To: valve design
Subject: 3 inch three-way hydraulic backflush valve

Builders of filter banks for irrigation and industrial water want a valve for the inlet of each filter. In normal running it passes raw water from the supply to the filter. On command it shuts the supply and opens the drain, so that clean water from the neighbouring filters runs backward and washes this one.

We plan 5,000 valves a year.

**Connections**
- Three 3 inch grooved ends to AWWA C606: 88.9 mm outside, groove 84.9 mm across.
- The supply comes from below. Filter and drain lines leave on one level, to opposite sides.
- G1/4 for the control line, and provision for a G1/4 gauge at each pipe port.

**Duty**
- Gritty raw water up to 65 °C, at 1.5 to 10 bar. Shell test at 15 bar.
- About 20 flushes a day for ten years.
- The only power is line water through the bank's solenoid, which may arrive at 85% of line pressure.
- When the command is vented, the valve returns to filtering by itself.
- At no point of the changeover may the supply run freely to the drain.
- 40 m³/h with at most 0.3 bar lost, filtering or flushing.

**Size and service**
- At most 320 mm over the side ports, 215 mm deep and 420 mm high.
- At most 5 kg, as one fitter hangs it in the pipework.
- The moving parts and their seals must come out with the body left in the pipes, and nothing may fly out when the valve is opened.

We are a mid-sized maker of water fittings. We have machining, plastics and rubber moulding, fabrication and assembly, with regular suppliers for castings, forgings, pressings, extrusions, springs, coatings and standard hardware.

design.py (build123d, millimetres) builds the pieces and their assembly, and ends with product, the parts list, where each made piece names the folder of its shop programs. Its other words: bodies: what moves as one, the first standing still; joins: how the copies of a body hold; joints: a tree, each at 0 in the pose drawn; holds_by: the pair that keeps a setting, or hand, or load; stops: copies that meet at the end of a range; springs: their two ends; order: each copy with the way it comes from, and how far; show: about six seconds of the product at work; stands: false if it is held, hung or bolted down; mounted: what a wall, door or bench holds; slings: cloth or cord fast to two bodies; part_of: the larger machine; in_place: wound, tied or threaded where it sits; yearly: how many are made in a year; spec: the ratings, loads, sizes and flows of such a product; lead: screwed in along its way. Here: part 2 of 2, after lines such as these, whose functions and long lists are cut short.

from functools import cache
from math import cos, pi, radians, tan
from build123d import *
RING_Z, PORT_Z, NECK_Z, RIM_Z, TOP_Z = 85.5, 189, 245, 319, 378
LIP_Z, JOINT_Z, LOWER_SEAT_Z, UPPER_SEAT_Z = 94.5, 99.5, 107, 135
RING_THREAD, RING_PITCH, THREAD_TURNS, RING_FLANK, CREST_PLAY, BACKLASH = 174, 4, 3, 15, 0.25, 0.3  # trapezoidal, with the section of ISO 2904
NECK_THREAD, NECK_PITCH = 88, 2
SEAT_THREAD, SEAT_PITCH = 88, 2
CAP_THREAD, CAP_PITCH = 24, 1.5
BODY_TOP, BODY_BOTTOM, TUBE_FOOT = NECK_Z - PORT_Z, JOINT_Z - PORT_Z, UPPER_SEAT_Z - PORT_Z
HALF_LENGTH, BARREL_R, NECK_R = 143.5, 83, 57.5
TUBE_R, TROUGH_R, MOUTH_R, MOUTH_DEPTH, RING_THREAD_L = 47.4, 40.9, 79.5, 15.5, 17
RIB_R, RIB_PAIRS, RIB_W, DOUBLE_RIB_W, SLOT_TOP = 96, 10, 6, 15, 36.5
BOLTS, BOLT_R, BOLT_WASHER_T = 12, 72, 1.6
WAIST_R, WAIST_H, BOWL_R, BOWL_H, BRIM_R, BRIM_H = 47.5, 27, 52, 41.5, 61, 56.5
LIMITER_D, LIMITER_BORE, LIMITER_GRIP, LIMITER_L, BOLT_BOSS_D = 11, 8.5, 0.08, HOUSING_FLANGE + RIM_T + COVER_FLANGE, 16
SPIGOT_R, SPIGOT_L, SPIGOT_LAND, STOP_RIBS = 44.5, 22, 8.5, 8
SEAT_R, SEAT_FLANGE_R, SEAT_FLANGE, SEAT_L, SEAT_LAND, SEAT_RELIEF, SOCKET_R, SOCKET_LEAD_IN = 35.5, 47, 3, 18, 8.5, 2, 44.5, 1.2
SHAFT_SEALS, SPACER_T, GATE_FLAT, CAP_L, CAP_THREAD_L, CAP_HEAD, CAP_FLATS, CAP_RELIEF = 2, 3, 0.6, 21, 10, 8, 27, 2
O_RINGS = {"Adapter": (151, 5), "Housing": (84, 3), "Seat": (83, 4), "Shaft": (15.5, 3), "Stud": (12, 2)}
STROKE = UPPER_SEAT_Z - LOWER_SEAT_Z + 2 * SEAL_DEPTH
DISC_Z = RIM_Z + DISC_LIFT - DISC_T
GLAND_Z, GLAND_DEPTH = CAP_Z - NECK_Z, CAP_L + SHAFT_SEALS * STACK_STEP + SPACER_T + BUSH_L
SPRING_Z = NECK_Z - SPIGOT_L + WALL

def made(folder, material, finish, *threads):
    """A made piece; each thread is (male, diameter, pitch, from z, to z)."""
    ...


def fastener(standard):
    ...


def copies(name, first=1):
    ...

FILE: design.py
def from_above(*names, travel=60):
    return {"put": names, "from": [0, 0, 1], "travel": travel}


def from_below(*names, travel=75):
    return {"put": names, "from": [0, 0, -1], "travel": travel}


def thrust(radius, bar):
    return round(pi * radius ** 2 * bar / 10, -1)


NYLON, ACETAL, GREY, STEEL = "PA6-GF30", "acetal (POM)", "#505152 plastic", "stainless steel"
BAR, SUPPLY, FILTER, DRAIN = 10, [0, 0, 3], [3 - HALF_LENGTH, 0, PORT_Z], [HALF_LENGTH - 3, 0, PORT_Z]

ROLL_R, SEAL_DRAG = 49.4, {1.5: 165, BAR: 300}  # at full stroke: the diaphragm's working radius, and newtons at each line pressure
product = {
    "name": "Hydraulic backflush valve, 3 inch",
    "yearly": 5000,
    "pieces": {
        "Body": made("body", NYLON, GREY, (False, NECK_THREAD, NECK_PITCH, BODY_TOP - SPIGOT_LAND - NECK_PITCH - 0.5, BODY_TOP - SPIGOT_L),
                     (False, SEAT_THREAD, SEAT_PITCH, TUBE_FOOT + SEAT_LAND + 1, TUBE_FOOT + SEAT_L + 1.5)),
        "Lower adapter": made("lower_adapter", NYLON, GREY, (False, SEAT_THREAD, SEAT_PITCH, LOWER_SEAT_Z - SEAT_LAND - 1, LOWER_SEAT_Z - SEAT_L - 1.5)),
        "Ring": made("ring", NYLON, GREY),
        "Housing": made("housing", NYLON, GREY, (True, NECK_THREAD, NECK_PITCH, -SPIGOT_LAND, -SPIGOT_L),
                        (False, CAP_THREAD, CAP_PITCH, GLAND_Z, GLAND_Z + CAP_THREAD_L + 2 * CAP_PITCH)),
        "Cover": made("cover", NYLON, GREY),
        "Diaphragm": made("diaphragm", "rubber NR", "#14785a rubber"),
        "Diaphragm fabric": made("diaphragm_fabric", "fabric", "#14785a fabric"),  # woven nylon, dipped in the rubber
        "Support disc": made("support_disc", "stainless steel 304", STEEL),
        "Shaft": made("shaft", "stainless steel 303", STEEL),
        "Spring": made("spring", "stainless spring steel 301", STEEL),
        "Seat": made("seat", "stainless steel 304", STEEL, (True, SEAT_THREAD, SEAT_PITCH, -SEAT_LAND - SEAT_RELIEF, -SEAT_L)),
        "Upper plug half": made("upper_plug_half", ACETAL, "black plastic"),
        "Lower plug half": made("lower_plug_half", ACETAL, "grey plastic"),
        "Plug seal": made("plug_seal", "rubber NBR", "black rubber"),  # 60 Shore A
        "Seal spacer": made("seal_spacer", ACETAL, "white plastic"),
        "Guide bush": made("guide_bush", ACETAL, "white plastic"),
        "End cap": made("end_cap", ACETAL, "black plastic", (True, CAP_THREAD, CAP_PITCH, CAP_RELIEF, CAP_THREAD_L)),
        **{f"{name} O-ring": {"bought": f"ORING {bore}x{cord}", "material": "rubber NBR"} for name, (bore, cord) in O_RINGS.items()},
        "Shaft washer": fastener("heavy washer DIN 7349 13 x 30 x 6"),
        "Nut washer": fastener("large washer ISO 7093 10.5 x 30 x 2.5"),
        "Locknut": fastener("ISO7040 M10"),  # tightened to 10 Nm at the plug and 15 at the diaphragm
        "Bolt sleeve": fastener(f"compression limiter {LIMITER_BORE} x {LIMITER_D} x {LIMITER_L}"),  # rolled and split, it springs into its hole
        "Cover screw": fastener("ISO4762 M8x40"),  # tightened to 12 Nm
        "Cover washer": fastener("ISO7089 M8"),
        "Cover nut": fastener("ISO4032 M8"),
    },
    "bodies": {
        "frame": ["Body-1"],
        "stem": ["Shaft-1", "Shaft washer-1", "Shaft washer-2", "Nut washer-1", "Nut washer-2", "Locknut-1", "Locknut-2", "Support disc-1",
                 "Support disc-2", "Stud O-ring-1", "Upper plug half-1", "Lower plug half-1", "Plug seal-1", "Stud O-ring-2"],
    },
    # Command water drives the stem down and holds it there; spring and line pressure lift it.
    "joints": [{"name": "stroke", "type": "slide", "on": "frame", "moves": "stem", "at": [0, 0, NECK_Z + WAIST_H], "axis": [0, 0, -1],
                "range": [0, STROKE], "holds_by": "load"}],
    "joins": [["Diaphragm-1", "Diaphragm fabric-1", "overmould"], *[[sleeve, "Housing-1", "press"] for sleeve in copies("Bolt sleeve")]],
    # A rolling diaphragm, rubber on cloth, clamped to frame and stem; it never goes taut, as the stops end the stroke
    "slings": [["Diaphragm fabric-1", "frame", "stem"], ["Diaphragm-1", "frame", "stem"]],
    "stops": [{"joint": "stroke", "at": 0, "between": ["Support disc-2", "Cover-1"]},
              {"joint": "stroke", "at": STROKE, "between": ["Support disc-1", "Housing-1"]}],
    "springs": [{"copy": "Spring-1", "from": ["frame", [0, 0, SPRING_Z]], "to": ["stem", [0, 0, DISC_Z]]}],
    # Seats, end cap, nuts and the whole actuator are screwed in along these moves, and O-rings are stretched on
    "order": [
        {"put": ["Body-1"]},
        {"group": "upper seat", "steps": [{"put": ["Seat-1"]}, from_above("Seat O-ring-1")]},
        from_below("@upper seat"),
        {"group": "lower seat", "steps": [{"put": ["Seat-2"]}, from_below("Seat O-ring-2")]},
        {"group": "adapter", "steps": [{"put": ["Lower adapter-1"]}, from_above("@lower seat"), from_above("Adapter O-ring-1")]},
        from_below("@adapter"),
        {"put": ["Ring-1"], "path": [[0, 0, -5 * RING_PITCH], [0, 0, -JOINT_Z - 10]], "lead": RING_PITCH, "at": [0, 0, RING_Z]},
        # The rubber is pressed and cured onto its fabric
        {"group": "diaphragm", "steps": [{"put": ["Diaphragm fabric-1"]}, {"put": ["Diaphragm-1"], "in_place": "poured"}]},
        {"group": "diaphragm stack", "steps": [{"put": ["Shaft-1"]}, *map(from_above, (
            "Shaft washer-2", "Support disc-1", "Stud O-ring-1", "@diaphragm", "Support disc-2", "Nut washer-2", "Locknut-2"))]},
        {"group": "actuator", "steps": [
            {"put": ["Housing-1"]},
            from_above(*copies("Bolt sleeve")),
            *map(from_below, ("Guide bush-1", "Seal spacer-3", "Shaft O-ring-2", "Seal spacer-2", "Shaft O-ring-1", "Seal spacer-1", "End cap-1")),
            from_above("Spring-1", travel=100),
            from_above("@diaphragm stack", travel=240),
            *map(from_below, ("Shaft washer-1", "Upper plug half-1", "Stud O-ring-2", "Plug seal-1", "Lower plug half-1", "Nut washer-1", "Locknut-1")),
            from_above("Cover-1"),
            from_above(*copies("Cover washer")),
            from_above(*copies("Cover screw")),
            from_below(*copies("Cover washer", BOLTS + 1), travel=20),
            from_below(*copies("Cover nut"), travel=20),
            from_below("Housing O-ring-1", travel=150)]},
        from_above("@actuator", travel=150),
    ],
    "show": [{"move": {"stroke": STROKE}, "seconds": 2.5}, {"move": {"stroke": STROKE}, "seconds": 1}, {"move": {"stroke": 0}, "seconds": 2.5}],
    "stands": False,
    "mounted": ["Body-1"],  # by its two pipe couplings; a third holds the adapter
    "part_of": "filter bank",
    "spec": {
        "size": [2 * HALF_LENGTH, 2 * RIB_R, TOP_Z],
        "mates": [[name, "G1/4"] for name in ("Cover-1", "Housing-1", "Body-1", "Lower adapter-1")],
        # A command of 85% squeezes the spring, and beyond that meets line pressure on the seat's bore and the seals' drag
        "work": [{"drive": "stroke", "by": "fluid", "out": "stroke", "travel": STROKE, "newtons": thrust(SEAT_R, bar) + drag,
                  "rated": thrust(ROLL_R, 0.85 * bar)} for bar, drag in SEAL_DRAG.items()],
        "loads": [*[{"in": name, "bar": BAR} for name in ("Body-1", "Lower adapter-1", "Cover-1")],
                  {"on": "Ring-1", "newtons": thrust(MOUTH_R, BAR), "way": [0, 0, -1]}],
        "flows": [{"of": "water", "bar": BAR, "in": SUPPLY, "out": FILTER, "open": {"stroke": 0}, "shut": {"stroke": STROKE}, "bore": 62},
                  {"of": "water", "bar": BAR, "in": FILTER, "out": DRAIN, "open": {"stroke": STROKE}, "shut": {"stroke": 0}, "bore": 62}],
    },
}
